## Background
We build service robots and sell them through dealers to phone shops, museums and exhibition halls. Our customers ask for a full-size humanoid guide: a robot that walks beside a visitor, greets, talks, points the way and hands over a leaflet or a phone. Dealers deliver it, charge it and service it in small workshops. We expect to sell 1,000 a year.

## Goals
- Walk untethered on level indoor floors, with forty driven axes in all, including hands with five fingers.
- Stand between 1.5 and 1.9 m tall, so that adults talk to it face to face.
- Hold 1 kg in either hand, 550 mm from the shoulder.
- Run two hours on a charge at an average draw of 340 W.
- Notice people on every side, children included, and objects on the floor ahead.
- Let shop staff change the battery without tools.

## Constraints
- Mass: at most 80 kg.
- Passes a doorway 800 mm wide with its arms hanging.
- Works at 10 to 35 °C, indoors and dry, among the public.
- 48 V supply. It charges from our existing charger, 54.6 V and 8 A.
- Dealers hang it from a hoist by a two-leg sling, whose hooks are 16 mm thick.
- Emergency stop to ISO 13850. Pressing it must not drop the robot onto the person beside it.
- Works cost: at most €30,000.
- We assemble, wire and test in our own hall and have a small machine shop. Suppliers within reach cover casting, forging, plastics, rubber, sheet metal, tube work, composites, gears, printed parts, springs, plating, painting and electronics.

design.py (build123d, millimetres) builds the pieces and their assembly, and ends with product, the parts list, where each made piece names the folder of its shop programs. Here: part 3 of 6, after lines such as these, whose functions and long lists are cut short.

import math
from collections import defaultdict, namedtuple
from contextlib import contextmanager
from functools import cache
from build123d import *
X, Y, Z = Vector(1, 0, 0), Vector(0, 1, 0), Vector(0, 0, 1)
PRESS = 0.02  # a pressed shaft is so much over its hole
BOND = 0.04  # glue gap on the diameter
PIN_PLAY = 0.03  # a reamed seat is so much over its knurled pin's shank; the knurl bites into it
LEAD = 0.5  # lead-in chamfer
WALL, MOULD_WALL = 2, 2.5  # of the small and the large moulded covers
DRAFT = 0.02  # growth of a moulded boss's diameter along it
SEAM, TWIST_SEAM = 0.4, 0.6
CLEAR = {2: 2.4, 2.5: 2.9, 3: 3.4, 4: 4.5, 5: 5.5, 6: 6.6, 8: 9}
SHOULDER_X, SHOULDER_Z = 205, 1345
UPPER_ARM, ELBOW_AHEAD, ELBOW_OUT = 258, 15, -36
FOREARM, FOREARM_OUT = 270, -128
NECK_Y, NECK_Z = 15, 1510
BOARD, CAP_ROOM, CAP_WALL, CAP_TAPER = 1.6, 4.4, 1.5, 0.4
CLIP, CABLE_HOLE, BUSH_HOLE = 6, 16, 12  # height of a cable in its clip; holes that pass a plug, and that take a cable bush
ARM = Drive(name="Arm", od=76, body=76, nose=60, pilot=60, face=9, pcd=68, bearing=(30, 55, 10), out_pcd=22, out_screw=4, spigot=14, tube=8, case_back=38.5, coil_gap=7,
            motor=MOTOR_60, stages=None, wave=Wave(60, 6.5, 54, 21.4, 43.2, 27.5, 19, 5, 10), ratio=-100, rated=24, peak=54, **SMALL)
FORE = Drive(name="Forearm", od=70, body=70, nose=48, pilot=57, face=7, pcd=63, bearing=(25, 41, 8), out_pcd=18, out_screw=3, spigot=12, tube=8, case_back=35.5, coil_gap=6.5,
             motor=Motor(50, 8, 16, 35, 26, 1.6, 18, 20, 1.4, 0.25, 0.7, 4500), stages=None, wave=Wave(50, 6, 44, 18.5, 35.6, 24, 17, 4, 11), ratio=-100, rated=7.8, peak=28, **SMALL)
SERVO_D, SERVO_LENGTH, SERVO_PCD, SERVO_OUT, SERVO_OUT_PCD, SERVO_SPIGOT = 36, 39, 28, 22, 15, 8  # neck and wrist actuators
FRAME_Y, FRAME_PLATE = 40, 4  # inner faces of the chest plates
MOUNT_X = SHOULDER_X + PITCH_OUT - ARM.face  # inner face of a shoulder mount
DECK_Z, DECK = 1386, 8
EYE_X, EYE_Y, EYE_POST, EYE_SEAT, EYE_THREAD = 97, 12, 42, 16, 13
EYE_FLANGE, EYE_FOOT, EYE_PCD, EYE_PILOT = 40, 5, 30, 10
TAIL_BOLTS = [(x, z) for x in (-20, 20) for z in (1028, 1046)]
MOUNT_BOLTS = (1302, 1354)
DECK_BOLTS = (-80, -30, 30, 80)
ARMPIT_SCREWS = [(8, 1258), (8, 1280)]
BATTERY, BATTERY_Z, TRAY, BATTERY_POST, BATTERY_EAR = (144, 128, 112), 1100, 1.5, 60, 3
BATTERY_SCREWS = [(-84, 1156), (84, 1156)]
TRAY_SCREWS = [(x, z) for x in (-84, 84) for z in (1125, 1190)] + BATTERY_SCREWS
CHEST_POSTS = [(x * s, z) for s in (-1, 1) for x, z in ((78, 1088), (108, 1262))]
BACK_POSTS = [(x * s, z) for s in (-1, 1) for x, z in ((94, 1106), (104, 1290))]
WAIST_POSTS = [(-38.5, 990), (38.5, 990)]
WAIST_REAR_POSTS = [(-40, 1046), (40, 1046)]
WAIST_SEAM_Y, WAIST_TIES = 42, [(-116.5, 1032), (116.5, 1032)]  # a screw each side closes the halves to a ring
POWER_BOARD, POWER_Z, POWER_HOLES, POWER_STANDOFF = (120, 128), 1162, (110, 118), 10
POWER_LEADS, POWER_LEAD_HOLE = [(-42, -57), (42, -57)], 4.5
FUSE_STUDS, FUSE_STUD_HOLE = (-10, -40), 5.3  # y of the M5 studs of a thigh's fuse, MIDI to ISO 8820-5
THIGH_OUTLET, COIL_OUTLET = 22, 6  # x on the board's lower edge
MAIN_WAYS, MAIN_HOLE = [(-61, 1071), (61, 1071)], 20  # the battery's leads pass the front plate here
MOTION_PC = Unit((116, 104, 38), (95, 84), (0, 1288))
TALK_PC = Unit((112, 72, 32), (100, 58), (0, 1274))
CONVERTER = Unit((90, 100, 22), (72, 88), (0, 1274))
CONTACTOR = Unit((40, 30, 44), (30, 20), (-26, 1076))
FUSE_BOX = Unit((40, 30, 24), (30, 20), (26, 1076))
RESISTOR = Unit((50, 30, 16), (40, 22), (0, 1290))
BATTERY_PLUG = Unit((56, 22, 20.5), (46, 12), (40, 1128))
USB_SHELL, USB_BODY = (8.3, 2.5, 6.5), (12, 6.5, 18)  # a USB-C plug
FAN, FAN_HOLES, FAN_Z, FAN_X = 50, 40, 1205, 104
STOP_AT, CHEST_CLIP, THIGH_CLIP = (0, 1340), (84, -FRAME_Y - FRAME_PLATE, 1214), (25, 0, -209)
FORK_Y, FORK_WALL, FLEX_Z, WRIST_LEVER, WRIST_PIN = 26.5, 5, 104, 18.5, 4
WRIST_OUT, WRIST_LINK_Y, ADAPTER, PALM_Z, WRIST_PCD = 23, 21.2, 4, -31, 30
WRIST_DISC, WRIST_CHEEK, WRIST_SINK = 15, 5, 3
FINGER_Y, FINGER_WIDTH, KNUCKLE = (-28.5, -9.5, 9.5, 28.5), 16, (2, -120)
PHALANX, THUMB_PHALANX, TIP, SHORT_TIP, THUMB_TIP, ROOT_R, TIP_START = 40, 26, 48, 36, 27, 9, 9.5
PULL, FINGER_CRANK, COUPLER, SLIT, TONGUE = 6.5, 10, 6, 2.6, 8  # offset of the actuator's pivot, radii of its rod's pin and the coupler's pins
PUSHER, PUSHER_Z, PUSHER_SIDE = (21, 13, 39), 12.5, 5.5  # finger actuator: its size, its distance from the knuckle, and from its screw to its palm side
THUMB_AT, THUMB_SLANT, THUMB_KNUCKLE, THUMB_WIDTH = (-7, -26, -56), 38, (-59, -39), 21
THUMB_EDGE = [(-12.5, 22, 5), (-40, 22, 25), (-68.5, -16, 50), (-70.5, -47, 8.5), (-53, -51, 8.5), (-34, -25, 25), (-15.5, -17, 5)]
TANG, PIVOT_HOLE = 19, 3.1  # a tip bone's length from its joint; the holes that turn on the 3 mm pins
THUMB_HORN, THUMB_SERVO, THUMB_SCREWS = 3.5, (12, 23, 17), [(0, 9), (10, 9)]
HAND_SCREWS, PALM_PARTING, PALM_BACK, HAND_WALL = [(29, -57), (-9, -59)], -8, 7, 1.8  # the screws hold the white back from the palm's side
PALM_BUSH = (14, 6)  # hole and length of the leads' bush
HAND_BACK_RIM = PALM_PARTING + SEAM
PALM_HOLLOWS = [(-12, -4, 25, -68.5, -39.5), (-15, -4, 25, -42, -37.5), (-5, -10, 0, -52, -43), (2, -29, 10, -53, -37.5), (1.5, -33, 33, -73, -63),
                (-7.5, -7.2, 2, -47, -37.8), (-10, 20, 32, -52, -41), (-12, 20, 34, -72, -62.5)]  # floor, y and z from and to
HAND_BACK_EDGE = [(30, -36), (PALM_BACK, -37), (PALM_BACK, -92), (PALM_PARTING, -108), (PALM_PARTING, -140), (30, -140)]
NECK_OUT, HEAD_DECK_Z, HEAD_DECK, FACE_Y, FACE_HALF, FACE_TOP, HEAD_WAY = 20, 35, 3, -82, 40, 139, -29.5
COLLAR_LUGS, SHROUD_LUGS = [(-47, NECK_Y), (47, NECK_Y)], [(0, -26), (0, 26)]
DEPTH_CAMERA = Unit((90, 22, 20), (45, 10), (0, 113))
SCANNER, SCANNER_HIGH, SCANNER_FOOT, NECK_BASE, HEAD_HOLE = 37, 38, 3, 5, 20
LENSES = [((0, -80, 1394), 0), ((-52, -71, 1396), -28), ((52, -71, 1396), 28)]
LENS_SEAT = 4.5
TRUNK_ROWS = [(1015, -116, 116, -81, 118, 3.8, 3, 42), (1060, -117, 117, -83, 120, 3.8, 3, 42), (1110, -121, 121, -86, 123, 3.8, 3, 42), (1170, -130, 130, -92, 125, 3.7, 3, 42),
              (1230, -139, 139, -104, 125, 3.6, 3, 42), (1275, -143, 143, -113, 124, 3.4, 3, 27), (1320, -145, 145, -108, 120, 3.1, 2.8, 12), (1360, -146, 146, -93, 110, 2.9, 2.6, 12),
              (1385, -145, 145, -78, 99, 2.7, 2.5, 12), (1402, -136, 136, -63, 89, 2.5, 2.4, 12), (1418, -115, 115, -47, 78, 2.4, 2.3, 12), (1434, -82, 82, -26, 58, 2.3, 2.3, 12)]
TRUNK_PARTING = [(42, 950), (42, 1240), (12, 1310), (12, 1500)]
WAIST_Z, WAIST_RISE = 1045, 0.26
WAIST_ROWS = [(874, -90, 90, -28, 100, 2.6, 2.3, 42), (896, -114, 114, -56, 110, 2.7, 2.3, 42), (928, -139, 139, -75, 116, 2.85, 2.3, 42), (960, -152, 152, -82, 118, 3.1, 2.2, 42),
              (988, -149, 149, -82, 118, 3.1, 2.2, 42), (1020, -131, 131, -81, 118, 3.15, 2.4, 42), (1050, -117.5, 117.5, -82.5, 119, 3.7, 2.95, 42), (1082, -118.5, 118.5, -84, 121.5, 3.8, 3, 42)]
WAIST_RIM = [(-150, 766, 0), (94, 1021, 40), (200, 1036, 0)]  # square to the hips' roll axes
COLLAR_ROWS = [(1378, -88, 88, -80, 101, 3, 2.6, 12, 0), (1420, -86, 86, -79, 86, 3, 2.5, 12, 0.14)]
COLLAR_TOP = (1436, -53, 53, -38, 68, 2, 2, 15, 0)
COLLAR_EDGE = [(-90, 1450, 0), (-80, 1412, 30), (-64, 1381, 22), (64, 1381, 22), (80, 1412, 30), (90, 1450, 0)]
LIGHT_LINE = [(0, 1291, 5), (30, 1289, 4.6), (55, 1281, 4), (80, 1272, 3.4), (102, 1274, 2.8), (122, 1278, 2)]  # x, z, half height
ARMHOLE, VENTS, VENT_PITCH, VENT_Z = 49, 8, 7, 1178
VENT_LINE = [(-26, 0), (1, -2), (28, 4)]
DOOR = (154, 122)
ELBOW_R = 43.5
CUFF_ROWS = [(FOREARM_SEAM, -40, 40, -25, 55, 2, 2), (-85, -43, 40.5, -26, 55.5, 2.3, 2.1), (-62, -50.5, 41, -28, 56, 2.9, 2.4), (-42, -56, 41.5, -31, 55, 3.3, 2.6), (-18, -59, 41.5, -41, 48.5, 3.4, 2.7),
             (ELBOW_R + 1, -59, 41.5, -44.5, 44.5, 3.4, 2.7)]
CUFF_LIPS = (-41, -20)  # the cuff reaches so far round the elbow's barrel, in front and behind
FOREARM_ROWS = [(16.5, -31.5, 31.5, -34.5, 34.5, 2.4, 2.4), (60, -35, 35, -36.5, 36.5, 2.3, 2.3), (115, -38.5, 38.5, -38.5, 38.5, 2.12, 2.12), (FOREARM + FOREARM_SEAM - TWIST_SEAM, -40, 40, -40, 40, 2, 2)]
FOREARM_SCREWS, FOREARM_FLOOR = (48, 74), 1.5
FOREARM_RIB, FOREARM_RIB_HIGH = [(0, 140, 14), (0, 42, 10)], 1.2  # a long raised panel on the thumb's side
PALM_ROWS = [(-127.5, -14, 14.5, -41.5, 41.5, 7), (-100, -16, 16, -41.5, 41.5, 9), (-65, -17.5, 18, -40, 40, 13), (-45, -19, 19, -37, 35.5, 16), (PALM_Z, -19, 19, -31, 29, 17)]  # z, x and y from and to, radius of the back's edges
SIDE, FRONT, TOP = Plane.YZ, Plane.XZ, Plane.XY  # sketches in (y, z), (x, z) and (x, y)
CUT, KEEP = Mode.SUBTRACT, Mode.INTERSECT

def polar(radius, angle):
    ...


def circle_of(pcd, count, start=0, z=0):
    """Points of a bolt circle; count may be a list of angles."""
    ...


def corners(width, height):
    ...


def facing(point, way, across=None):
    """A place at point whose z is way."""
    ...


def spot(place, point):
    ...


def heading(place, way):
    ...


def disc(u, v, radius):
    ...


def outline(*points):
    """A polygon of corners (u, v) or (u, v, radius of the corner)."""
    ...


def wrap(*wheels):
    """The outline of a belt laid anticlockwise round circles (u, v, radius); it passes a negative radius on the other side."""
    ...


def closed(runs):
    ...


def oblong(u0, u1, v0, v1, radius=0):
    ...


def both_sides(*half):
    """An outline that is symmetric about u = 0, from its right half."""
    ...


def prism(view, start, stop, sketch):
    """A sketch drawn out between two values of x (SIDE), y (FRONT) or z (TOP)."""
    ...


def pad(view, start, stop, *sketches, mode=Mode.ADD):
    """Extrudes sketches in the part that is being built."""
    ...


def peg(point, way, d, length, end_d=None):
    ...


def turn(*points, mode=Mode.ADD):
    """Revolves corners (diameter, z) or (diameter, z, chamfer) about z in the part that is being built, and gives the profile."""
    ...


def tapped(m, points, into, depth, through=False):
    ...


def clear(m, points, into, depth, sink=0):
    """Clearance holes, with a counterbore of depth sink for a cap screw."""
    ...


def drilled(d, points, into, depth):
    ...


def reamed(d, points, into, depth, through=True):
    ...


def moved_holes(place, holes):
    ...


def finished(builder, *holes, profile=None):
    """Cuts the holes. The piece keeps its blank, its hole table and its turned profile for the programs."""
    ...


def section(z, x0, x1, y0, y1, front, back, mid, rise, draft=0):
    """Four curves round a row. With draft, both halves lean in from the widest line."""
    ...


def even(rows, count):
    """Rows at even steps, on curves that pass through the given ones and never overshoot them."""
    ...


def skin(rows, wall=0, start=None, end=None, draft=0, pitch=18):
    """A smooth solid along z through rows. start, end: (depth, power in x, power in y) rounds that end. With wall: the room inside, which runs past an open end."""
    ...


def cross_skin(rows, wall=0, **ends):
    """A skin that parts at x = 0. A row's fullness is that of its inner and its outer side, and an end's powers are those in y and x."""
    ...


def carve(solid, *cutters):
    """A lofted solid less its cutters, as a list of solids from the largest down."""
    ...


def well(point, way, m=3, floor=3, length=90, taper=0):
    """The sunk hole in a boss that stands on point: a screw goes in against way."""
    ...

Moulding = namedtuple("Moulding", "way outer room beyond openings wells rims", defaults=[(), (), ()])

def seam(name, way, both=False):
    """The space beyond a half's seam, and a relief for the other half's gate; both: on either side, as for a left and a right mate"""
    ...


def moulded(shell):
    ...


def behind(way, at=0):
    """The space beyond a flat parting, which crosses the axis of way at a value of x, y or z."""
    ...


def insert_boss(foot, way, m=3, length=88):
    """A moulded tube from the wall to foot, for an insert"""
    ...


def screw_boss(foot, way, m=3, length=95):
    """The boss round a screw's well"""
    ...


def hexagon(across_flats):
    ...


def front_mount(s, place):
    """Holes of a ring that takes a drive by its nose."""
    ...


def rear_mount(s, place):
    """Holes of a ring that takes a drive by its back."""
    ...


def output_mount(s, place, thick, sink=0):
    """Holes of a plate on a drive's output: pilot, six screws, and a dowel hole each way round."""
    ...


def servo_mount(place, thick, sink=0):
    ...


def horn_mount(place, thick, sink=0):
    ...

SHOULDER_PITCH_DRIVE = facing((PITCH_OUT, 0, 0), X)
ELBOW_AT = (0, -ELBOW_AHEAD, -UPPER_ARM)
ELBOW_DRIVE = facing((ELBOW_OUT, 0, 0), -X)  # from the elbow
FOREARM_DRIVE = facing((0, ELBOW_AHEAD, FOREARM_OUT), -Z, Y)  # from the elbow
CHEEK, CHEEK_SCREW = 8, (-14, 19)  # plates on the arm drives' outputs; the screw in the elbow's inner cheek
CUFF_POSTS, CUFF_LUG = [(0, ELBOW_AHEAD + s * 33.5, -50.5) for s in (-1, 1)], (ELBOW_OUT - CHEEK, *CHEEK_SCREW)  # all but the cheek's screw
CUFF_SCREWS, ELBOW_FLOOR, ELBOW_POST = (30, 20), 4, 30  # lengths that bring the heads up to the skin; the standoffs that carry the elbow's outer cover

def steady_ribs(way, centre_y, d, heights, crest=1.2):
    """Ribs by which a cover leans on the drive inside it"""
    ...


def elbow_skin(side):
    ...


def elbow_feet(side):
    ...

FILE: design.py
def elbow_moulding(side):
    """The inner (-1) half, which leaves room for the cuff's cheek, or the outer (1) one."""
    outer, room = elbow_skin(side)
    way, feet = X * side, elbow_feet(side)
    if side > 0:
        return Moulding(way, outer, carve(room, [insert_boss(p, way) for p in feet])[0], seam("elbow", way))
    cheek = peg(Vector(ELBOW_AT) + X * (ELBOW_OUT + 1), way, 2 * ELBOW_R + 5, 50, 2 * ELBOW_R + 11)
    return Moulding(way, outer, carve(room, [screw_boss(p, way) for p in feet])[0], seam("elbow", way), wells=[well(p, way, floor=ELBOW_FLOOR, taper=DRAFT) for p in feet], rims=[cheek])


@cache
def make_elbow_cover(side):
    return moulded(elbow_moulding(side))


# ================================================================ forearm, from the elbow
def make_forearm_bracket():
    face = FOREARM_OUT + FORE.back
    with BuildPart() as bracket:
        pad(TOP, face, face + FORE.ring, wrap((0, ELBOW_AHEAD, 35.5), (ELBOW_OUT - CHEEK, 26, 0), (ELBOW_OUT - CHEEK, -8, 0)))
        pad(SIDE, ELBOW_OUT - CHEEK, ELBOW_OUT, wrap((0, 0, 19), (*CHEEK_SCREW, 4.5), (0, 0, 19), (-28, -46, -20), (-8, face + FORE.ring, 0), (26, face + FORE.ring, 0)))
        return finished(bracket, rear_mount(FORE, FOREARM_DRIVE), output_mount(ARM, ELBOW_DRIVE, CHEEK), tapped(3, [CUFF_LUG], X, CHEEK, through=True))


@cache
def cuff_skin():
    return [cross_skin(CUFF_ROWS, wall, end=(ELBOW_R + 1, 2, 3.4), pitch=12) for wall in (0, WALL)]


def cuff_edge(grow):
    """What the elbow's barrel and the upper arm sweep out of the cuff."""
    radius, (front, back) = ELBOW_R + 1 + grow, (z - grow for z in CUFF_LIPS)
    arc = (Vector(-math.sqrt(radius ** 2 - front ** 2), front), Vector(0, -radius), Vector(math.sqrt(radius ** 2 - back ** 2), back))
    return closed([arc, *[(Vector(p),) for p in ((70, back), (70, 70), (-70, 70), (-70, front))]])


def cuff_moulding(side):
    """The inner (-1) half with its cheek, or the outer (1) one. Both hug the elbow's barrel."""
    outer, room = cuff_skin()
    way = X * side
    fork = Solid.make_loft([cuff_edge(0.8 - side * x * DRAFT * 0.6).moved(Pos(x, 0, 0) * SIDE.location).outer_wire() for x in ((-2, 50) if side > 0 else (2, ELBOW_OUT))], ruled=True)
    bosses = [insert_boss(p, way) for p in CUFF_POSTS] if side > 0 else [peg(p, way, 7.5, 50, 9.5) for p in CUFF_POSTS] + [screw_boss(CUFF_LUG, way)]
    wells = [well(p, way, floor=length - 5, taper=DRAFT) for p, length in zip(CUFF_POSTS, CUFF_SCREWS)] + [well(CUFF_LUG, way, floor=7, taper=DRAFT)]
    room = carve(room, steady_ribs(way, ELBOW_AHEAD, FORE.od, (-77, -88), 1.4) + bosses)[0]
    return Moulding(way, outer, room, seam("cuff", way), [fork], wells if side < 0 else [])


@cache
def make_cuff_cover(side):
    return moulded(cuff_moulding(side))


# ================================================================ wrist, from its centre
FLEX_SERVO = facing((0, SERVO_LENGTH - FORK_Y, FLEX_Z), Y)
WRIST_SERVO = facing((WRIST_OUT, 0, 0), X)
FORK_TOP, FORK_BASE, FORK_OUTSIDE = FOREARM + FOREARM_OUT, 6, FORK_Y + FORK_WALL
GIMBAL_BACK = WRIST_OUT - SERVO_LENGTH


def make_wrist_fork():
    with BuildPart() as fork:
        pad(FRONT, -FORK_OUTSIDE, FORK_OUTSIDE, both_sides((7, -7, 7), (7, 30, 40), (14.5, FLEX_Z - 20, 20), (14.5, FORK_TOP)))
        pad(SIDE, -20, 20, oblong(-FORK_Y, FORK_Y, -30, FORK_TOP - FORK_BASE, 6.5), mode=CUT)
        return finished(fork, output_mount(FORE, facing((0, 0, FORK_TOP), -Z, Y), FORK_BASE), servo_mount(FLEX_SERVO, FORK_WALL, 3),
                        *[reamed(5.5, [(0, s * FORK_OUTSIDE, 0)], Y * -s, FORK_WALL) for s in (-1, 1)], tapped(3, [(0, FORK_OUTSIDE, z) for z in FOREARM_SCREWS], -Y, FORK_WALL, through=True))


def make_wrist_gimbal():
    half, lever = FORK_Y - 1.1, WRIST_LINK_Y - 0.2
    with BuildPart() as gimbal:
        pad(TOP, -15, 15, oblong(-30, 6, -lever, lever))
        pad(FRONT, -30, 30, wrap((0, 0, 5.5), (GIMBAL_BACK, 15, 0), (GIMBAL_BACK - 5, 15, 0), (GIMBAL_BACK - 10, 5, -5), (-WRIST_LEVER, 0, 3.5),
                                 (GIMBAL_BACK - 10, -5, -5), (GIMBAL_BACK - 5, -15, 0), (GIMBAL_BACK, -15, 0)), mode=KEEP)
        pad(SIDE, -30, 30, disc(0, 0, lever + 0.7), mode=KEEP)
        pad(FRONT, -half, half, disc(0, 0, 4.5))
        pad(TOP, -20, 20, oblong(GIMBAL_BACK, 20, -SERVO_D / 2 - 0.3, SERVO_D / 2 + 0.3), mode=CUT)
        return finished(gimbal, servo_mount(WRIST_SERVO, 5, 3), *[reamed(WRIST_PIN - PRESS, [(0, s * half, 0)], Y * -s, half - SERVO_D / 2 - 0.3) for s in (-1, 1)],
                        tapped(3, [(-WRIST_LEVER, lever, 0)], -Y, 5))


def make_wrist_crank():
    """On the flexion servo's output"""
    thick = WRIST_LINK_Y - 0.2 - FLEX_SERVO.position.Y
    with BuildPart() as crank:
        pad(TOP, 0, thick, wrap((0, 0, 12), (-WRIST_LEVER, 0, 4)))
        return finished(crank, horn_mount(Location(), thick, 3.5), tapped(3, [(-WRIST_LEVER, 0, thick)], -Z, thick, through=True))


def make_wrist_link():
    with BuildPart() as link:
        pad(TOP, 0, 2, wrap((0, 0, 4), (0, FLEX_Z, 4)))
        return finished(link, reamed(WRIST_PIN + 0.03, [(0, 0, 2), (0, FLEX_Z, 2)], -Z, 2))


def forearm_moulding():
    """A sleeve from a split cavity, whose core leaves by the wide end. A rail inside it lies on the wrist fork."""
    panel = prism(FRONT, -50, -20, wrap(*FOREARM_RIB)).intersect(skin(FOREARM_ROWS, -FOREARM_RIB_HIGH)).solids()[0]
    rail = prism(FRONT, FORK_OUTSIDE, 50, wrap((0, FOREARM_SCREWS[-1], 4.5), (0, 0, 5.5)))
    wells = [well((0, FORK_OUTSIDE, z), Y, floor=FOREARM_FLOOR, taper=DRAFT) for z in FOREARM_SCREWS]
    return Moulding(-Y, skin(FOREARM_ROWS).fuse(panel), carve(skin(FOREARM_ROWS, WALL), rail)[0], behind(-Y), wells=wells)


def make_forearm_cover():
    sleeve = forearm_moulding()
    return carve(sleeve.outer, sleeve.room, sleeve.wells)[0]


def make_hand_adapter():
    """From the deviation servo, where it is a round cheek, to the wrist flange: 40 across, four M3."""
    outside = WRIST_OUT + WRIST_CHEEK
    with BuildPart() as adapter:
        pad(SIDE, WRIST_OUT, outside, wrap((0, 0, WRIST_DISC), (-14, -16, -6), (-8, PALM_Z, 0), (8, PALM_Z, 0), (14, -16, -6)))
        pad(TOP, PALM_Z, PALM_Z + ADAPTER, wrap((0, 0, 20), (outside, -8, 0), (outside, 8, 0)))
        return finished(adapter, horn_mount(WRIST_SERVO, WRIST_CHEEK, WRIST_SINK), clear(3, circle_of(WRIST_PCD, 4, 45, PALM_Z), Z, ADAPTER), drilled(BUSH_HOLE, [(0, 0, PALM_Z)], Z, ADAPTER))


# ================================================================ hand: digits from their knuckle, curling toward -x
ANCHOR = polar(COUPLER, -45)  # the coupler's pin in the palm
TIP_PIN = polar(COUPLER, -135)  # and in the fingertip, from the middle joint
ROD_PIN = polar(FINGER_CRANK, -135)  # the actuator pulls here
PUSHER_PIN = (-PULL, PUSHER_Z + PUSHER[2] - 3)  # and rocks about this pin
DIGIT_PINS = [((0, 0), 3), (ANCHOR, 2), (PUSHER_PIN, 2)]
THUMB_ROOT = Pos(0, *THUMB_KNUCKLE) * Rot(-THUMB_SLANT, 0, 0) * Rot(0, 0, -90)  # from the thumb's swing axis


def knuckle_of(y):
    return Pos(KNUCKLE[0], y, KNUCKLE[1])


def digit_pins(place, half, depth):
    """The seats of a digit's three pins, from both sides."""
    return [h for s in (-1, 1) for (x, z), d in DIGIT_PINS for h in reamed(d + PIN_PLAY, [spot(place, (x, s * half, z))], heading(place, Y * -s), depth)]


def pin_saddle(k, side):
    """Between the fingers a long pin lies in open saddles, which take the actuators' pull"""
    (x, z), d = DIGIT_PINS[k]
    return prism(FRONT, FINGER_Y[0], FINGER_Y[-1], wrap((x, z, (d + PIN_PLAY) / 2), (x + 30 * side, z, d / 2 + 1.2))).moved(knuckle_of(0))


def slab(view, half, sketch, radius):
    """A cast body that parts in its middle, with draft and rounded edges."""
    with BuildPart() as body:
        extrude(sketch.moved(view.location), amount=half, dir=view.z_dir)
        draft(body.faces() - body.faces().filter_by(view), view, 1)
        fillet(body.faces().sort_by(Axis((0, 0, 0), view.z_dir))[-1].edges(), radius)
        mirror(about=view)
    return body.part


def cast_pocket(floor, mouth, y0, y1, z0, z1, radius=1, lean=0.6 * DRAFT):
    """A pocket along x that widens from its floor."""
    grow = abs(mouth - floor) * lean
    return Solid.make_loft([oblong(y0 - g, y1 + g, z0 - g, z1 + g, radius + g).moved(Pos(x, 0, 0) * SIDE.location).outer_wire() for x, g in ((floor, 0), (mouth, grow))], ruled=True)


@cache
def palm_skin(wall=0):
    """Widest near the palm's side; from there its flanks lean in toward the back."""
    wires = []
    for z, x0, x1, y0, y1, radius in even(PALM_ROWS, 7):
        x0, x1, y0, y1, edge, lean = x0 + wall, x1 - wall, y0 + wall, y1 - wall, PALM_PARTING - x0 - wall, (x1 - x0) * DRAFT
        wires.append(outline((x0, y0, edge), (x1, y0 + lean, radius - wall), (x1, y1 - lean, radius - wall), (x0, y1, edge)).moved(Pos(0, 0, z - wall / 10)).outer_wire())
    return Solid.make_loft(wires)


def palm_pockets():
    """Open to the back: for the fingers and their actuators, the leads and the bus hub, and the thumb servo's screws"""
    (x, z), finger, pusher = KNUCKLE, FINGER_WIDTH / 2 + 0.2, PUSHER[1] / 2 + 0.3
    floor, end = x - PULL - PUSHER_SIDE - 3, z + PUSHER_Z + PUSHER[2] + 1
    pockets = [p for y in FINGER_Y for p in (cast_pocket(-20, 30, y - finger, y + finger, z - 20, z + 12), cast_pocket(floor, 30, y - pusher, y + pusher, z + 9, end))]
    pockets += [cast_pocket(floor, 30, *sides, 2) for floor, *sides in PALM_HOLLOWS] + [pin_saddle(1, 1), pin_saddle(2, 1)]
    return pockets + [peg(Vector(THUMB_AT) + h.at, X, CLEAR[2], 4, CLEAR[2] + 4 * DRAFT) for h in thumb_servo_threads([1])]


def palm_wells():
    """Open to the palm's side: for the thumb's servo and hub, and the screws of the back"""
    (x, y, z), (width, length, height) = THUMB_AT, THUMB_SERVO
    thumb = [cast_pocket(x + width / 2, -30, y - width / 2 - 0.2, y + length - width / 2 + 0.2, z - 0.2, z + height + 0.2, 0.5), cast_pocket(x + 11, -30, y - 24, y + 11, z - 11.5, z),
             cast_pocket(x + width / 2, -30, y, HAND_SCREWS[1][0] + 3, HAND_SCREWS[1][1] - 3, z + 2)]
    return thumb + [pin_saddle(0, -1)] + [well((PALM_BACK, v, w), -X, 2.5, 4, taper=DRAFT) for v, w in HAND_SCREWS]


@cache
def make_palm():
    back = prism(FRONT, -50, 50, outline(*[(u, v + SEAM / 2) for u, v in HAND_BACK_EDGE]))
    over = prism(FRONT, -60, 60, outline((PALM_BACK, 0), (PALM_BACK, KNUCKLE[1] + 8), (PALM_BACK + 2.5, KNUCKLE[1] + 4), (PALM_BACK + 2.5, -150), (40, -150), (40, 0)))
    seat = back.cut(palm_skin(HAND_WALL + SEAM / 2).cut(over))
    casting = carve(palm_skin(), seat, *palm_pockets(), *palm_wells())[0]
    with BuildPart() as palm:
        add(casting)
        return finished(palm, tapped(3, circle_of(WRIST_PCD, 4, 45, PALM_Z), -Z, 5), drilled(PALM_BUSH[0], [(0, 0, PALM_Z)], -Z, 9), digit_pins(knuckle_of(0), 40.5, 7))


def hand_back_moulding():
    """The white back. It covers the knuckles, and wraps round both edges there, over the ends of the pins."""
    room = carve(palm_skin(HAND_WALL), [insert_boss((PALM_BACK, y, z), X, 2.5, 20) for y, z in HAND_SCREWS])[0]
    (_, end), *edge, (_, tip) = [(max(x, HAND_BACK_RIM), z) for x, z in HAND_BACK_EDGE]
    return Moulding(X, palm_skin(), room, prism(FRONT, -100, 100, outline((76, end + 2), *edge, (HAND_BACK_RIM, tip - 50), (-80, tip - 50), (-80, 20), (80, 20))))


@cache
def make_hand_back():
    return moulded(hand_back_moulding())


def thumb_cores():
    """What the slides form in the thumb base: the channel for thumb and actuator with the hollow of the heel, the horn's seat, and its screws' wells"""
    fork, half = FINGER_WIDTH / 2 - 0.1, PUSHER[1] / 2 + 0.3
    channel = cast_pocket(24, -50, -fork, fork, -20, 12, lean=DRAFT).fuse(cast_pocket(15.5, -50, -half, half, 9, PUSHER_Z + PUSHER[2] + 1, lean=DRAFT))
    heel = cast_pocket(-17, 12, -PUSHER[1] / 2 + 0.5, PUSHER[1] / 2 - 0.5, 18, 36, 2, DRAFT).moved(Plane((0, 0, 0), -Z, -Y).location)
    return channel.moved(THUMB_ROOT).fuse(heel), prism(TOP, -THUMB_HORN, 50, horn_outline(0.15)), [well(h.at, -Z, 2, taper=DRAFT) for h in thumb_thread()]


def make_thumb_base():
    """The thumb's broad root. It swings on the thumb servo's shaft and holds the thumb's actuator."""
    channel, horn, wells = thumb_cores()
    body = slab(SIDE, THUMB_WIDTH / 2, outline(*THUMB_EDGE), 4)
    hub = prism(TOP, -9, 0, wrap((0, 0, 9), (0, -18, 10))).intersect(prism(FRONT, -40, 20, outline((0, -8.5), (11, -8.2), (11, -0.8), (0, -0.5), (-11, -0.8), (-11, -8.2)))).solids()[0]
    with BuildPart() as base:
        add(body)
        add(hub)
        add([channel, horn, *wells], mode=CUT)
        return finished(base, digit_pins(THUMB_ROOT, THUMB_WIDTH / 2, 4))


def phalanx_core(length):
    """The slit for the coupler, and the fork for the fingertip."""
    wedge = prism(TOP, -length, 20, outline((11, -SLIT / 2 - 0.2), (11, SLIT / 2 + 0.2), (-41, SLIT / 2 + 1.6), (-41, -SLIT / 2 - 1.6)))
    slit = wedge.intersect(prism(FRONT, -TONGUE, TONGUE, outline((-40, 15), (-40, 8 - length), (4, 8 - length), (6, -14), (10, -8), (10, 15)))).solids()[0]
    return slit.fuse(cast_pocket(10, -40, -TONGUE / 2 - 0.15, TONGUE / 2 + 0.15, -length - 15, TIP_START + 0.1 - length, 0.3))


def make_phalanx(length):
    half = FINGER_WIDTH / 2
    body = slab(FRONT, half, wrap((0, 0, ROOT_R), (*polar(FINGER_CRANK - 0.8, -135), 4.2), (0, -length, 8), (ROOT_R - 5, 7 - length, 5)), 2.5)
    core = phalanx_core(length)
    with BuildPart() as bone:
        add(body)
        with BuildSketch(FRONT):
            SlotArc(Edge.make_three_point_arc(*[polar(COUPLER, a) for a in (-47, 0, 47)]), 2.4)  # clears the coupler's pin
        extrude(amount=half, both=True, taper=-1, mode=CUT)
        add(core, mode=CUT)
        return finished(bone, drilled(PIVOT_HOLE, [(0, -half, 0)], Y, FINGER_WIDTH), *[reamed(d + PIN_PLAY, [(x, -half, z)], Y, FINGER_WIDTH) for (x, z), d in (((0, -length), 3), (ROD_PIN, 2))])


def tip_bone_body():
    return slab(FRONT, TONGUE / 2, wrap((0, 0, 7), (*TIP_PIN, 2.8), (-2.5, 1 - TANG, 1), (0.5, 1 - TANG, 1)), 0.5)


def tip_bone_core():
    return prism(SIDE, -12, 12, both_sides((SLIT / 2, -8), (SLIT / 2 + 1.1, 40)))


def make_tip_bone():
    """The last joint of a digit; the rubber tip is bonded over its tang"""
    body = tip_bone_body()
    with BuildPart() as bone:
        add(body)
        add(tip_bone_core(), mode=CUT)
        return finished(bone, drilled(PIVOT_HOLE, [(0, -TONGUE / 2, 0)], Y, TONGUE), reamed(2 + PIN_PLAY, [(TIP_PIN[0], -TONGUE / 2, TIP_PIN[1])], Y, TONGUE))


def make_fingertip(length):
    half = FINGER_WIDTH / 2
    rows = [(-length, -7.5, 3.5, 1.5 - half, half - 1.5, 2.4, 2.4), (-length / 2 - 2, -7.8, 6.5, 0.5 - half, half - 0.5, 2.8, 2.8), (-TIP_START, -8, 8, -half, half, 3.4, 3.4)]
    return carve(skin(rows, start=(7, 2, 2)), tip_bone_body())[0]


def coupler_length(phalanx):
    return math.dist(ANCHOR, (TIP_PIN[0], TIP_PIN[1] - phalanx))


def make_finger_link(phalanx):
    length = coupler_length(phalanx)
    with BuildPart() as link:
        pad(TOP, -1, 1, wrap((0, 0, 2.3), (4.2, 3.6, -3), (4.2, length - 3.6, -3), (0, length, 2.3), (-4.2, length - 3.6, -3), (-4.2, 3.6, -3)))
        return finished(link, drilled(2.1, [(0, 0, 1), (0, length, 1)], -Z, 2))


def make_finger_actuator():
    """Folded: a 12 mm coreless motor with its planetary stage lies beside the lead screw and its position sensor"""
    width, depth, length = PUSHER
    with BuildPart() as case:
        pad(TOP, PUSHER_Z, PUSHER_Z + length, oblong(-PULL - PUSHER_SIDE, width - PULL - PUSHER_SIDE, -depth / 2, depth / 2, 2.5))
        pad(TOP, PUSHER_Z, PUSHER_Z + 28, disc(-PULL, 0, 2.03), mode=CUT)
        pad(FRONT, -depth, depth, disc(*PUSHER_PIN, 1.03), mode=CUT)
    return case.part


def make_actuator_rod():
    with BuildPart() as rod:
        pad(FRONT, -1, 1, wrap((0, 0, 2.2), (0, 20, 1.5)))
        pad(TOP, 18, 32, disc(0, 0, 2))
        pad(FRONT, -1, 1, disc(0, 0, 1.03), mode=CUT)
    return rod.part


def thumb_servo_threads(sides=(-1, 1)):
    return [h for s in sides for h in tapped(2, [(s * THUMB_SERVO[0] / 2, y, z) for y, z in THUMB_SCREWS], X * -s, 4)]


def make_thumb_servo():
    width, length, height = THUMB_SERVO
    with BuildPart() as case:
        pad(TOP, 0, height, oblong(-width / 2, width / 2, -width / 2, length - width / 2, 1))
        pad(TOP, 0, 6.05, disc(0, 0, 2.53), mode=CUT)
        return finished(case, thumb_servo_threads())


def thumb_thread():
    return tapped(2, [(0, y, -THUMB_HORN) for y in (-4.5, -11)], Z, THUMB_HORN - 0.5, through=True)


def horn_outline(grow=0):
    return wrap((0, 0, 4 + grow), (0, -11, 3.5 + grow))


def make_thumb_servo_shaft():
    """With its horn."""
    with BuildPart() as shaft:
        pad(TOP, -THUMB_HORN, 6, disc(0, 0, 2.5))
        pad(TOP, -THUMB_HORN, -0.5, horn_outline())
        return finished(shaft, thumb_thread())


# ================================================================ trunk
FRAME_OUT = FRAME_Y + FRAME_PLATE
SHOULDER = Pos(SHOULDER_X, 0, SHOULDER_Z)
NECK_YAW_Z = DECK_Z + DECK + SERVO_LENGTH
NECK_YAW_SERVO = Pos(0, NECK_Y, NECK_YAW_Z)
FAN_BOLTS = [(s * (FAN_X - 4), FAN_Z + z) for s in (-1, 1) for z in (-8, 8)]
FRAME_BOLTS = [(s * (MOUNT_X + ARM.ring / 2), z) for s in (-1, 1) for z in MOUNT_BOLTS] + [(x, DECK_Z + DECK / 2) for x in DECK_BOLTS] + FAN_BOLTS


def unit_screws(unit):
    return [(unit.at[0] + x, unit.at[1] + z) for x, z in corners(*unit.holes)]


def resistor_screws():
    return unit_screws(RESISTOR)[::3]

def make_chest_plate(side):
    """The front (-1) or back (1) plate of the chest frame"""
    edge, top = MOUNT_X + ARM.ring + 1, DECK_Z + DECK + 2
    on = lambda points: [(x, side * FRAME_OUT, z) for x, z in points]
    into = Y * -side
    with BuildPart() as plate:
        pad(FRONT, side * FRAME_Y, side * FRAME_OUT, both_sides((44, 984 if side < 0 else 1020, 5), (44, 1036, 5), (98, 1066, 10), (106, 1190, 20), (116, 1262, 20), (edge, 1295, 6), (edge, 1359, 4), (92, top, 6)))
        holes = clear(5, on(TAIL_BOLTS), into, FRAME_PLATE) + clear(4, on(FRAME_BOLTS), into, FRAME_PLATE)
        windows = [oblong(s * 66, s * 112, 1312, 1360, 10) for s in (-1, 1)] + [oblong(s * 62, s * 92, 1228, 1276, 8) for s in (-1, 1)]
        if side < 0:
            windows += [oblong(-44, 44, 1150, 1210, 10)]
            holes += drilled(MAIN_HOLE, on(MAIN_WAYS), into, FRAME_PLATE)
            holes += clear(4, on(CHEST_POSTS), into, FRAME_PLATE) + clear(3, on(WAIST_POSTS + [(x, POWER_Z + z) for x, z in corners(*POWER_HOLES)]), into, FRAME_PLATE)
            holes += clear(3, on([p for unit in (MOTION_PC, BATTERY_PLUG, CONTACTOR, FUSE_BOX) for p in unit_screws(unit)]), into, FRAME_PLATE)
            holes += tapped(3, on(resistor_screws()), into, FRAME_PLATE, through=True)
        else:
            windows += [oblong(-BATTERY[0] / 2 - 4.5, BATTERY[0] / 2 + 4.5, BATTERY_Z - TRAY, BATTERY_Z + BATTERY[2] + 3, 1), oblong(-30, 30, 1328, 1372, 10), oblong(-68, 68, 1066, 1084, 8)]
            holes += drilled(9, on(CHEST_POSTS), into, FRAME_PLATE) + tapped(4, on(BACK_POSTS + TRAY_SCREWS), into, FRAME_PLATE, through=True)
            holes += tapped(3, on(WAIST_REAR_POSTS), into, FRAME_PLATE, through=True) + clear(3, on(unit_screws(TALK_PC) + unit_screws(CONVERTER)), into, FRAME_PLATE)
        pad(FRONT, side * FRAME_Y, side * FRAME_OUT, *windows, mode=CUT)
        return finished(plate, holes)


def make_shoulder_mount():
    outside = MOUNT_X + ARM.ring
    with BuildPart() as mount:
        pad(SIDE, MOUNT_X, outside, both_sides((16, 1250, 5), (16, 1288, 9), (FRAME_Y, 1292, 2), (FRAME_Y, 1374, 6), (20, 1392, 20)))
        return finished(mount, front_mount(ARM, SHOULDER * SHOULDER_PITCH_DRIVE), tapped(3, [(outside, s * y, z) for y, z in ARMPIT_SCREWS for s in (-1, 1)], -X, ARM.ring, through=True),
                        *[tapped(4, [(MOUNT_X + ARM.ring / 2, s * FRAME_Y, z) for z in MOUNT_BOLTS], Y * -s, 7.5) for s in (-1, 1)])


def make_neck_deck():
    top = DECK_Z + DECK
    with BuildPart() as deck:
        pad(TOP, DECK_Z, top, oblong(-EYE_X - EYE_FLANGE / 2, EYE_X + EYE_FLANGE / 2, -FRAME_Y, FRAME_Y, 24))
        pad(TOP, DECK_Z, top, *[oblong(s * 54, s * 74, -24, 24, 9) for s in (-1, 1)], oblong(-24, 24, -32, -12, 9), mode=CUT)
        return finished(deck, servo_mount(NECK_YAW_SERVO, DECK), reamed(EYE_PILOT, [(s * EYE_X, EYE_Y, top) for s in (-1, 1)], -Z, DECK),
                        tapped(5, [(s * EYE_X + x, EYE_Y + y, top) for s in (-1, 1) for x, y, _ in circle_of(EYE_PCD, 4, 45)], -Z, DECK, through=True),
                        tapped(3, [(x, y, top) for x, y in COLLAR_LUGS], -Z, DECK, through=True),
                        *[tapped(4, [(x, s * FRAME_Y, DECK_Z + DECK / 2) for x in DECK_BOLTS], Y * -s, 7.5) for s in (-1, 1)])


def make_fan_mount():
    """Also ties the chest plates together"""
    with BuildPart() as mount:
        pad(SIDE, FAN_X - 8, FAN_X, oblong(-FRAME_Y, FRAME_Y, FAN_Z - 28, FAN_Z + 28, 4))
        pad(SIDE, FAN_X - 8, FAN_X, disc(0, FAN_Z, FAN / 2 - 1.5), mode=CUT)
        return finished(mount, tapped(3, [(FAN_X, y, FAN_Z + z) for y, z in corners(FAN_HOLES, FAN_HOLES)], -X, 8, through=True),
                        *[tapped(4, [(x, s * FRAME_Y, z) for x, z in FAN_BOLTS if x > 0], Y * -s, 7.5) for s in (-1, 1)])


def make_fan():
    with BuildPart() as fan:
        pad(TOP, 0, 10, oblong(-FAN / 2, FAN / 2, -FAN / 2, FAN / 2, 4))
        Hole(FAN / 2 - 1.5)
        pad(TOP, 0, 9, disc(0, 0, 11))
        pad(TOP, 0, 1.5, oblong(-FAN / 2, FAN / 2, -1.5, 1.5))
        with Locations((0, 0, 5.5)), PolarLocations(16, 7):
            Box(12.5, 9, 0.8, rotation=(35, 0, 0))
        return finished(fan, clear(3, [(x, y, 0) for x, y in corners(FAN_HOLES, FAN_HOLES)], Z, 10))


def make_eye_post():
    """The eye seats on it; pilot and flange take a slanted sling's moment into the deck"""
    with BuildPart() as post:
        profile = turn((0, -4), (EYE_PILOT - BOND, -4, LEAD), (EYE_PILOT - BOND, 0), (EYE_FLANGE, 0, 0.3), (EYE_FLANGE, EYE_FOOT, 0.3), (EYE_SEAT, EYE_FOOT, 2), (EYE_SEAT, EYE_POST, 0.3), (0, EYE_POST))
        return finished(post, tapped(8, [(0, 0, EYE_POST)], -Z, EYE_THREAD + 2), clear(5, circle_of(EYE_PCD, 4, 45), Z, EYE_FOOT), profile=profile)


def make_lifting_eye():
    with BuildPart() as eye:
        turn((0, -EYE_THREAD), (8, -EYE_THREAD, 0.8), (8, 0), (EYE_SEAT, 0), (EYE_SEAT, 2), (9, 7), (0, 7))
        with Locations((0, 0, 19)):
            Torus(15, 3.5, rotation=(0, 90, 0))
    return eye.part


TRAY_HALF, TRAY_FRONT, TRAY_HIGH, TRAY_EAR = BATTERY[0] / 2 + 0.5, -21, 100, 90


def make_battery_tray():
    """A bent channel whose ears are screwed to the back plate"""
    t, low, top = TRAY, BATTERY_Z - TRAY, BATTERY_Z + TRAY_HIGH
    with BuildPart() as tray:
        pad(FRONT, TRAY_FRONT, FRAME_OUT - t, outline((-TRAY_HALF - t, top), (-TRAY_HALF - t, low, 2 * t), (TRAY_HALF + t, low, 2 * t), (TRAY_HALF + t, top),
                                                       (TRAY_HALF, top), (TRAY_HALF, BATTERY_Z, t), (-TRAY_HALF, BATTERY_Z, t), (-TRAY_HALF, top)))
        for s in (-1, 1):
            pad(TOP, BATTERY_Z + 16, top, outline((s * TRAY_HALF, FRAME_OUT - t), (s * TRAY_HALF, FRAME_OUT + t, 2 * t), (s * TRAY_EAR, FRAME_OUT + t), (s * TRAY_EAR, FRAME_OUT),
                                                  (s * (TRAY_HALF + t), FRAME_OUT, t), (s * (TRAY_HALF + t), FRAME_OUT - t)))
        return finished(tray, clear(4, [(x, FRAME_OUT, z) for x, z in TRAY_SCREWS], Y, t))


BATTERY_BACK = FRAME_OUT + TRAY + BATTERY_POST + BATTERY_EAR
BATTERY_GRIP = oblong(-40, 40, BATTERY_Z + 74, BATTERY_Z + 98, 8)
DOOR_SCREWS = [(x, BATTERY_BACK, BATTERY_Z + BATTERY[2] / 2) for x in (-55, 55)]
BATTERY_BUTTON, CHARGE_SOCKET = (0, BATTERY_BACK, BATTERY_Z + BATTERY[2] / 2), (-56, BATTERY_BACK, BATTERY_Z + 24)


def unit_place(unit, y, way):
    return facing((unit.at[0], y, unit.at[1]), way)


def battery_key(play=0):
    """The plug's nose, with a lead-in that finds the pack as it slides home."""
    depth = BATTERY_PLUG.size[2]
    return Solid.make_loft([oblong(lead - 20, 20 - lead, lead - 7, 7 - lead, 3).moved(Pos(0, 0, z)).outer_wire() for lead, z in ((-play, depth), (-play, depth + 9), (2 - play, depth + 12 + play))], ruled=True)


def make_battery_plug():
    """Stands on the front plate; its leads leave downward."""
    with BuildPart() as plug:
        add(make_unit(BATTERY_PLUG))
        add(battery_key())
    return plug.part


def make_post(m, across_flats, length):
    """A male-female standoff."""
    with BuildPart() as post:
        pad(TOP, 0, length, hexagon(across_flats))
        turn((0, 0), (m, 0), (m, -6, LEAD), (0, -6))
        return finished(post, post_thread(m, length))


def post_thread(m, length):
    return tapped(m, [(0, 0, length)], -Z, 10)


def make_thumb_screw():
    """Its collar passes the door and clamps the pack's ear. The knurl is left out"""
    with BuildPart() as screw:
        turn((0, -10), (4, -10, LEAD), (4, 0), (8, 0), (8, 12), (18, 12, LEAD), (18, 17, LEAD), (0, 17))
    return screw.part


def make_brake_resistor():
    width, height, depth = RESISTOR.size
    with BuildPart() as resistor:
        pad(TOP, 0, 2.2, oblong(-width / 2, width / 2, -height / 2, height / 2))
        pad(SIDE, -width / 2, width / 2, both_sides((7.5, 0), (7.5, depth, 4)))
        return finished(resistor, clear(3, [(x, y, 0) for x, y in corners(*RESISTOR.holes)[1:3]], Z, 2.2))


def battery_threads():
    return tapped(3, DOOR_SCREWS, -Y, 7)


def make_battery():
    """It slides out with its door after two thumb screws, or is charged in place."""
    width, depth, height = BATTERY
    with BuildPart() as pack:
        pad(FRONT, BATTERY_BACK - depth, BATTERY_BACK, oblong(-width / 2, width / 2, BATTERY_Z, BATTERY_Z + height, 6))
        pad(FRONT, BATTERY_BACK - 14, BATTERY_BACK, BATTERY_GRIP, mode=CUT)
        pad(FRONT, BATTERY_BACK - BATTERY_EAR, BATTERY_BACK, oblong(-TRAY_EAR, TRAY_EAR, BATTERY_Z + 48, BATTERY_Z + 64, 3))
        add(peg(BATTERY_BUTTON, Y, 16, 15))  # switches the robot on and off
        add(peg(CHARGE_SOCKET, Y, 18, 13).cut(peg(CHARGE_SOCKET, Y, 13, 13)))
        add(battery_key(0.2).moved(unit_place(BATTERY_PLUG, -FRAME_Y, Y)), mode=CUT)
        return finished(pack, battery_threads(), clear(4, [(x, BATTERY_BACK, z) for x, z in BATTERY_SCREWS], -Y, BATTERY_EAR))


def unit_threads(unit):
    return tapped(3, [(x, y, 0) for x, y in corners(*unit.holes)], Z, 7)


def usb_section(width, height, _):
    return oblong(-width / 2, width / 2, -height / 2, height / 2, 0.45 * height)


def make_usb_plug():
    with BuildPart() as plug:
        pad(TOP, -USB_SHELL[2], 0, usb_section(*USB_SHELL))
        pad(TOP, 0, USB_BODY[2], usb_section(*USB_BODY))
    return plug.part


def make_unit(unit, fins=0, lenses=(), sockets=()):
    """A bought box that stands on z = 0, with cooling fins or round windows on top."""
    width, height, depth = unit.size
    with BuildPart() as box:
        pad(TOP, 0, depth, oblong(-width / 2, width / 2, -height / 2, height / 2, 3))
        if fins:
            with Locations((0, 0, depth)), GridLocations((width - 12) / fins, 0, fins, 1):
                Box((width - 12) / fins - 2, height, 12, mode=CUT)
        if lenses:
            pad(TOP, depth - 1.5, depth, *[disc(x, 0, d / 2) for x, d in lenses], mode=CUT)
        for point, way in sockets:
            add(prism(TOP, -USB_SHELL[2] - 0.2, 0, usb_section(*USB_SHELL)).moved(facing(point, way)), mode=CUT)
        return finished(box, unit_threads(unit) if unit.holes else [])


def make_inertial_unit():
    with BuildPart() as box:
        pad(TOP, 0, 3, oblong(-16, 16, -6, 6, 2))
        pad(TOP, 0, 12, oblong(-8, 8, -11, 11, 2))
        return finished(box, clear(3, [(-12, 0, 0), (12, 0, 0)], Z, 3))


def make_power_board():
    with BuildPart() as board:
        pad(TOP, 0, BOARD, oblong(-POWER_BOARD[0] / 2, POWER_BOARD[0] / 2, -POWER_BOARD[1] / 2, POWER_BOARD[1] / 2))
        with Locations(corners(*POWER_HOLES)):
            Hole(1.6)
        with Locations(POWER_LEADS):
            Hole(POWER_LEAD_HOLE / 2)
        with Locations([(s * THIGH_OUTLET, y) for s in (-1, 1) for y in FUSE_STUDS]):
            Hole(FUSE_STUD_HOLE / 2)
    return board.part


def make_stop_button():
    """For a hole of 16; z = 0 is the panel's face."""
    with BuildPart() as button:
        turn((0, -26), (15, -26), (15, -12), (16, -12), (16, 0), (21, 0), (21, 4), (14, 4), (14, 10), (30, 10), (30, 18, 3), (0, 18))
    return button.part


def light_wedge(play=0):
    """The wavy line across the chest; it narrows inward by the draft."""
    line, wires = [(-x, z, h) for x, z, h in LIGHT_LINE[:0:-1]] + LIGHT_LINE, []
    for y in (-160, -40):
        grow = play + (LIGHT_Y - y) * DRAFT * 0.6
        upper, lower = (Edge.make_spline([Vector(x + math.copysign(grow, x) * (abs(x) == line[-1][0]), y, z + s * (h + grow)) for x, z, h in line], parameters=[x for x, _, _ in line]) for s in (1, -1))
        wires.append(Wire([upper, Edge.make_line(upper @ 1, lower @ 1), lower, Edge.make_line(lower @ 0, upper @ 0)]))
    return Solid.make_loft(wires, ruled=True)


def door_outline(grow=0):
    middle = BATTERY_Z + BATTERY[2] / 2
    return both_sides((DOOR[0] / 2 + grow, middle - DOOR[1] / 2 - grow, 8), (DOOR[0] / 2 + grow, middle - 26, 6), (TRAY_EAR + 3 + grow, middle - 12, 6), (TRAY_EAR + 3 + grow, middle + 12, 6),
                      (DOOR[0] / 2 + grow, middle + 26, 6), (DOOR[0] / 2 + grow, middle + DOOR[1] / 2 + grow, 8))


def armhole(side):
    return prism(SIDE, side * 112, side * 200, wrap((0, SHOULDER_Z, ARMHOLE), (-30, 1290, -10), (-6, 1258, 14), (20, 1258, 14), (44, 1298, -10)))


def groove_along(width, *points):
    return Face(Wire(Edge.make_three_point_arc(*points).offset_2d(width / 2).edges()))


def vent_slots(side):
    return [prism(SIDE, side * 116, side * 200, groove_along(3, *[(y + k, VENT_Z + z + k * VENT_PITCH) for y, z in VENT_LINE])) for k in range(VENTS)]


@cache
def trunk_skin():
    return skin(TRUNK_ROWS, draft=1.5), skin(TRUNK_ROWS, MOULD_WALL, draft=1.5)


STOP_Y, LIGHT_Y = 108, -107.5  # floor of the stop button's recess and seat of the light bar


def trunk_moulding(side):
    """The chest (-1) or back (1) cover."""
    outer, room = trunk_skin()
    way = Y * side
    waist = prism(SIDE, -200, 200, outline((-200, 900), (200, 900), (200, WAIST_Z + SEAM + 200 * WAIST_RISE), (-200, WAIST_Z + SEAM - 200 * WAIST_RISE)))
    openings = [prism(FRONT, -150, 150, outline(*COLLAR_EDGE)), *[peg((s * EYE_X, EYE_Y, 1405), Z, EYE_SEAT + 1, 40) for s in (-1, 1)]]
    beyond = prism(SIDE, -250, 250, outline(*TRUNK_PARTING, (-side * 250, 1500), (-side * 250, 950)))
    if side < 0:
        feet = [Vector(x, -FRAME_OUT, z) for x, z in CHEST_POSTS]
        bosses = [insert_boss(p, way, 4) for p in feet]
        beyond, wells = beyond.fuse(waist), [light_wedge(0.1), *vent_slots(1), *vent_slots(-1), armhole(1), armhole(-1)]
    else:
        feet, stop = [Vector(x, FRAME_OUT, z) for x, z in BACK_POSTS], Vector(STOP_AT[0], STOP_Y, STOP_AT[1])
        bosses = [screw_boss(p, way, 4) for p in feet] + [peg(stop - Y * MOULD_WALL, Y, 42, 30, 52)]
        openings += [armhole(1), armhole(-1)]
        wells = [waist, prism(FRONT, 70, 150, door_outline(SEAM)), peg(stop, Y, 38, 30, 48).fuse(peg(stop - Y * 4, Y, 16.2, 5)), *[well(p, way, 4, taper=DRAFT) for p in feet]]
    return Moulding(way, outer, carve(room, bosses)[0], beyond, openings, wells)


def make_trunk_cover(side):
    return moulded(trunk_moulding(side))


def panel_of(way, zone, room, wells=()):
    """The panel that a zone takes from the trunk's skin."""
    return Moulding(way, trunk_skin()[0], room, behind(way, 60 * way.Y), [prism(FRONT, 50 * way.Y, 150 * way.Y, oblong(-200, 200, 1000, 1450)).cut(zone)], wells)


def light_guide_moulding():
    ends = prism(FRONT, -150, 0, oblong(-LIGHT_LINE[-1][0], LIGHT_LINE[-1][0], 1200, 1350))  # room for the gate's scar
    return panel_of(-Y, light_wedge().intersect(ends).solids()[0], carve(trunk_skin()[1], prism(FRONT, -150, LIGHT_Y, oblong(-52, 52, 1270, 1305)))[0])


def make_light_guide():
    return moulded(light_guide_moulding())


def door_moulding():
    inlets = [oblong(-40, 40, z, z + 3, 1.4) for z in range(BATTERY_Z + 8, BATTERY_Z + 44, VENT_PITCH)]
    wells = [well(p, Y, taper=DRAFT) for p in DOOR_SCREWS] + [peg(BATTERY_BUTTON, Y, 17, 40), peg(CHARGE_SOCKET, Y, 19, 40), *[peg((x, BATTERY_BACK, z), Y, 9, 40) for x, z in BATTERY_SCREWS]]
    return panel_of(Y, prism(FRONT, 40, 160, door_outline()), carve(trunk_skin()[1], [screw_boss(p, Y) for p in DOOR_SCREWS])[0], wells + [prism(FRONT, 70, 150, edge) for edge in (BATTERY_GRIP, *inlets)])


def make_battery_door():
    return moulded(door_moulding())


def make_armpit_panel():
    inside = MOUNT_X + ARM.ring
    with BuildPart() as panel:
        pad(SIDE, inside, inside + 3, outline((-19.4, 1297), (-19.4, 1244.6, 13.4), (33.4, 1244.6, 13.4), (33.4, 1297)))
        return finished(panel, clear(3, [(inside, y, z) for y, z in ARMPIT_SCREWS], X, 3))


WAIST_CAMERA = facing((0, -42, 917), (0, -0.707, -0.707))  # looks at the floor ahead
CAMERA_WINDOW, CAMERA_SHEET, CAMERA_KNEE, CAMERA_TOE = (894.5, 913), 2, 14, 10  # its bracket is bent so far over the camera's middle, and ends so far under it
CAMERA_POSTS = [WAIST_CAMERA.position + Vector(x, -CAMERA_KNEE, CAMERA_KNEE + 14) for x in (-22, 22)]
MICROPHONES = [(x, 1006) for x in (-54, -18, 18, 54)]
MIC_Y = -72


def make_camera_bracket():
    _, y, z = WAIST_CAMERA.position
    t, front, top = CAMERA_SHEET, y - CAMERA_KNEE, CAMERA_POSTS[0].Z + 6
    step, mitre = t * math.sqrt(0.5), t * math.tan(math.radians(22.5))
    with BuildPart() as bracket:
        pad(SIDE, -30, 30, outline((front, top), (front, z + CAMERA_KNEE, 2 * t), (y + CAMERA_TOE, z - CAMERA_TOE), (y + CAMERA_TOE + step, z - CAMERA_TOE + step), (front + t, z + CAMERA_KNEE + mitre, t), (front + t, top)))
        return finished(bracket, clear(3, CAMERA_POSTS, Y, t), moved_holes(WAIST_CAMERA, clear(3, [(u, v, 0) for u, v in corners(*DEPTH_CAMERA.holes)], -Z, t) + drilled(CABLE_HOLE, [(0, 0, 0)], -Z, t)))


@cache
def waist_skin():
    return [skin(WAIST_ROWS, wall, draft=1, pitch=12) for wall in (0, MOULD_WALL)]


def waist_moulding(side):
    """The bowl (-1) that bulges over the hip roll drives, or the piece that closes it behind (1)."""
    outer, room = waist_skin()
    way, ties = Y * side, on_plate(WAIST_TIES, WAIST_SEAM_Y)
    over = prism(SIDE, -250, 250, outline((-200, 1200), (200, 1200), (200, WAIST_Z + 200 * WAIST_RISE), (-200, WAIST_Z - 200 * WAIST_RISE)))
    under = prism(SIDE, -250, 250, outline(*WAIST_RIM, (200, WAIST_RIM[0][1])))
    if side > 0:
        feet = [(p, way, 4) for p in ties] + [(p, way, 3) for p in on_plate(WAIST_REAR_POSTS, FRAME_OUT)]
        return Moulding(way, outer, carve(room, [screw_boss(*foot) for foot in feet])[0], behind(way, WAIST_SEAM_Y).fuse(over), wells=[well(*foot, taper=DRAFT) for foot in feet], rims=[under])
    bosses = [insert_boss(p, way, 4) for p in ties] + [insert_boss(p, way) for p in on_plate(WAIST_POSTS, -FRAME_OUT) + CAMERA_POSTS]
    bosses += [peg(p, way, 6, 20, 6 + DRAFT * 20) for p in on_plate(MICROPHONES, MIC_Y)]
    half = DEPTH_CAMERA.size[0] / 2 + SEAM
    wells = [prism(FRONT, -100, -30, oblong(-half, half, *CAMERA_WINDOW, 2)), *[peg(p, way, 2, 20) for p in on_plate(MICROPHONES, MIC_Y)]]
    return Moulding(way, outer, carve(room, bosses)[0], seam("waist", way).fuse(under), wells=wells, rims=[over])


def make_waist_cover(side):
    return moulded(waist_moulding(side))


def lens_places():
    return [Pos(p) * Rot(0, 0, angle) * facing((0, 0, 0), -Y) for p, angle in LENSES]


def collar_body(wall):
    """An upright band with a roof that slopes up to the neck."""
    rows = [(z, x0 + wall, x1 - wall, y0 + wall, y1 - wall, *rest) for z, x0, x1, y0, y1, *rest in COLLAR_ROWS]
    rows = [(rows[0][0] - wall, *rows[0][1:]), (rows[1][0] - wall, *rows[1][1:]), (COLLAR_TOP[0] - wall, *COLLAR_TOP[1:])]
    return Solid.make_loft([section(*row) for row in rows], ruled=True)


def lens_holes():
    """Each camera's stepped seat, drawn out to the front, as one slide forms them."""
    def swept(d, floor, top, angle):
        slant = math.tan(math.radians(angle))
        edge = wrap((0, 0, d / 2), ((top - floor) * slant, 0, d / 2)) if angle else disc(0, 0, d / 2)
        return Solid.extrude(edge.moved(Pos(0, 0, floor)), Vector(-slant, 0, 1) * 30)

    return [swept(12.3, -LENS_SEAT, -3, angle).fuse(swept(14.3, -3, 3, angle)).moved(place) for (_, angle), place in zip(LENSES, lens_places())]


def collar_moulding():
    feet = [Vector(x, y, DECK_Z + DECK) for x, y in COLLAR_LUGS]
    land = prism(TOP, -8, 5, wrap((0, 0, 9), (0, 50, 10))).cut(prism(SIDE, -12, 12, outline((-10, -LENS_SEAT), (9, -LENS_SEAT), (61, -LENS_SEAT - 0.7), (61, -9), (-10, -9))))
    seats = [land.moved(place) for place in lens_places()]  # for the cameras' rings
    room = carve(collar_body(WALL), seats + [screw_boss(p, Z) for p in feet])[0]
    around = prism(FRONT, -150, 150, oblong(-150, 150, 1300, 1445).cut(outline(*[(x - math.copysign(SEAM, x), z + SEAM, r) for x, z, r in COLLAR_EDGE])).face())
    neck = prism(TOP, COLLAR_TOP[0] - 5, COLLAR_TOP[0] + 5, disc(0, NECK_Y, 49).cut(*[disc(p.X, p.Y, 6) for p in feet]).face())
    return Moulding(Z, collar_body(0), room, behind(Z, COLLAR_ROWS[0][0] + 1), [around], [neck, *[well(p, Z, taper=DRAFT) for p in feet], *lens_holes()])


def make_collar():
    return moulded(collar_moulding())


def make_fisheye_camera():
    with BuildPart() as camera:
        turn((0, -18), (12, -18), (12, -3), (14, -3), (14, -0.5, LEAD), (10, -0.5), (9, -1.5), (5, -0.4), (0, 0))
    return camera.part


# ================================================================ neck, from the yaw servo's output; head, from the pitch axis
NECK_RISE = NECK_Z - NECK_YAW_Z
NECK_PITCH_SERVO = facing((NECK_OUT, 0, 0), X)


def make_neck_bracket():
    face = NECK_OUT - SERVO_LENGTH
    with BuildPart() as bracket:
        pad(TOP, 0, NECK_BASE, outline((face - 5, -18), (-5, -32, 8), (16, -32, 14), (16, 32, 14), (-5, 32, 8), (face - 5, 18)))
        pad(SIDE, face - 5, face, both_sides((18, 0), (18, NECK_RISE + 18, 18)))
        pad(SIDE, face - 5, face, oblong(-12, 12, 20, 50, 9), mode=CUT)  # the scanner looks through
        return finished(bracket, horn_mount(Location(), NECK_BASE), servo_mount(Pos(0, 0, NECK_RISE) * NECK_PITCH_SERVO, 5), tapped(3, [(x, y, 0) for x, y in SHROUD_LUGS], Z, NECK_BASE, through=True))
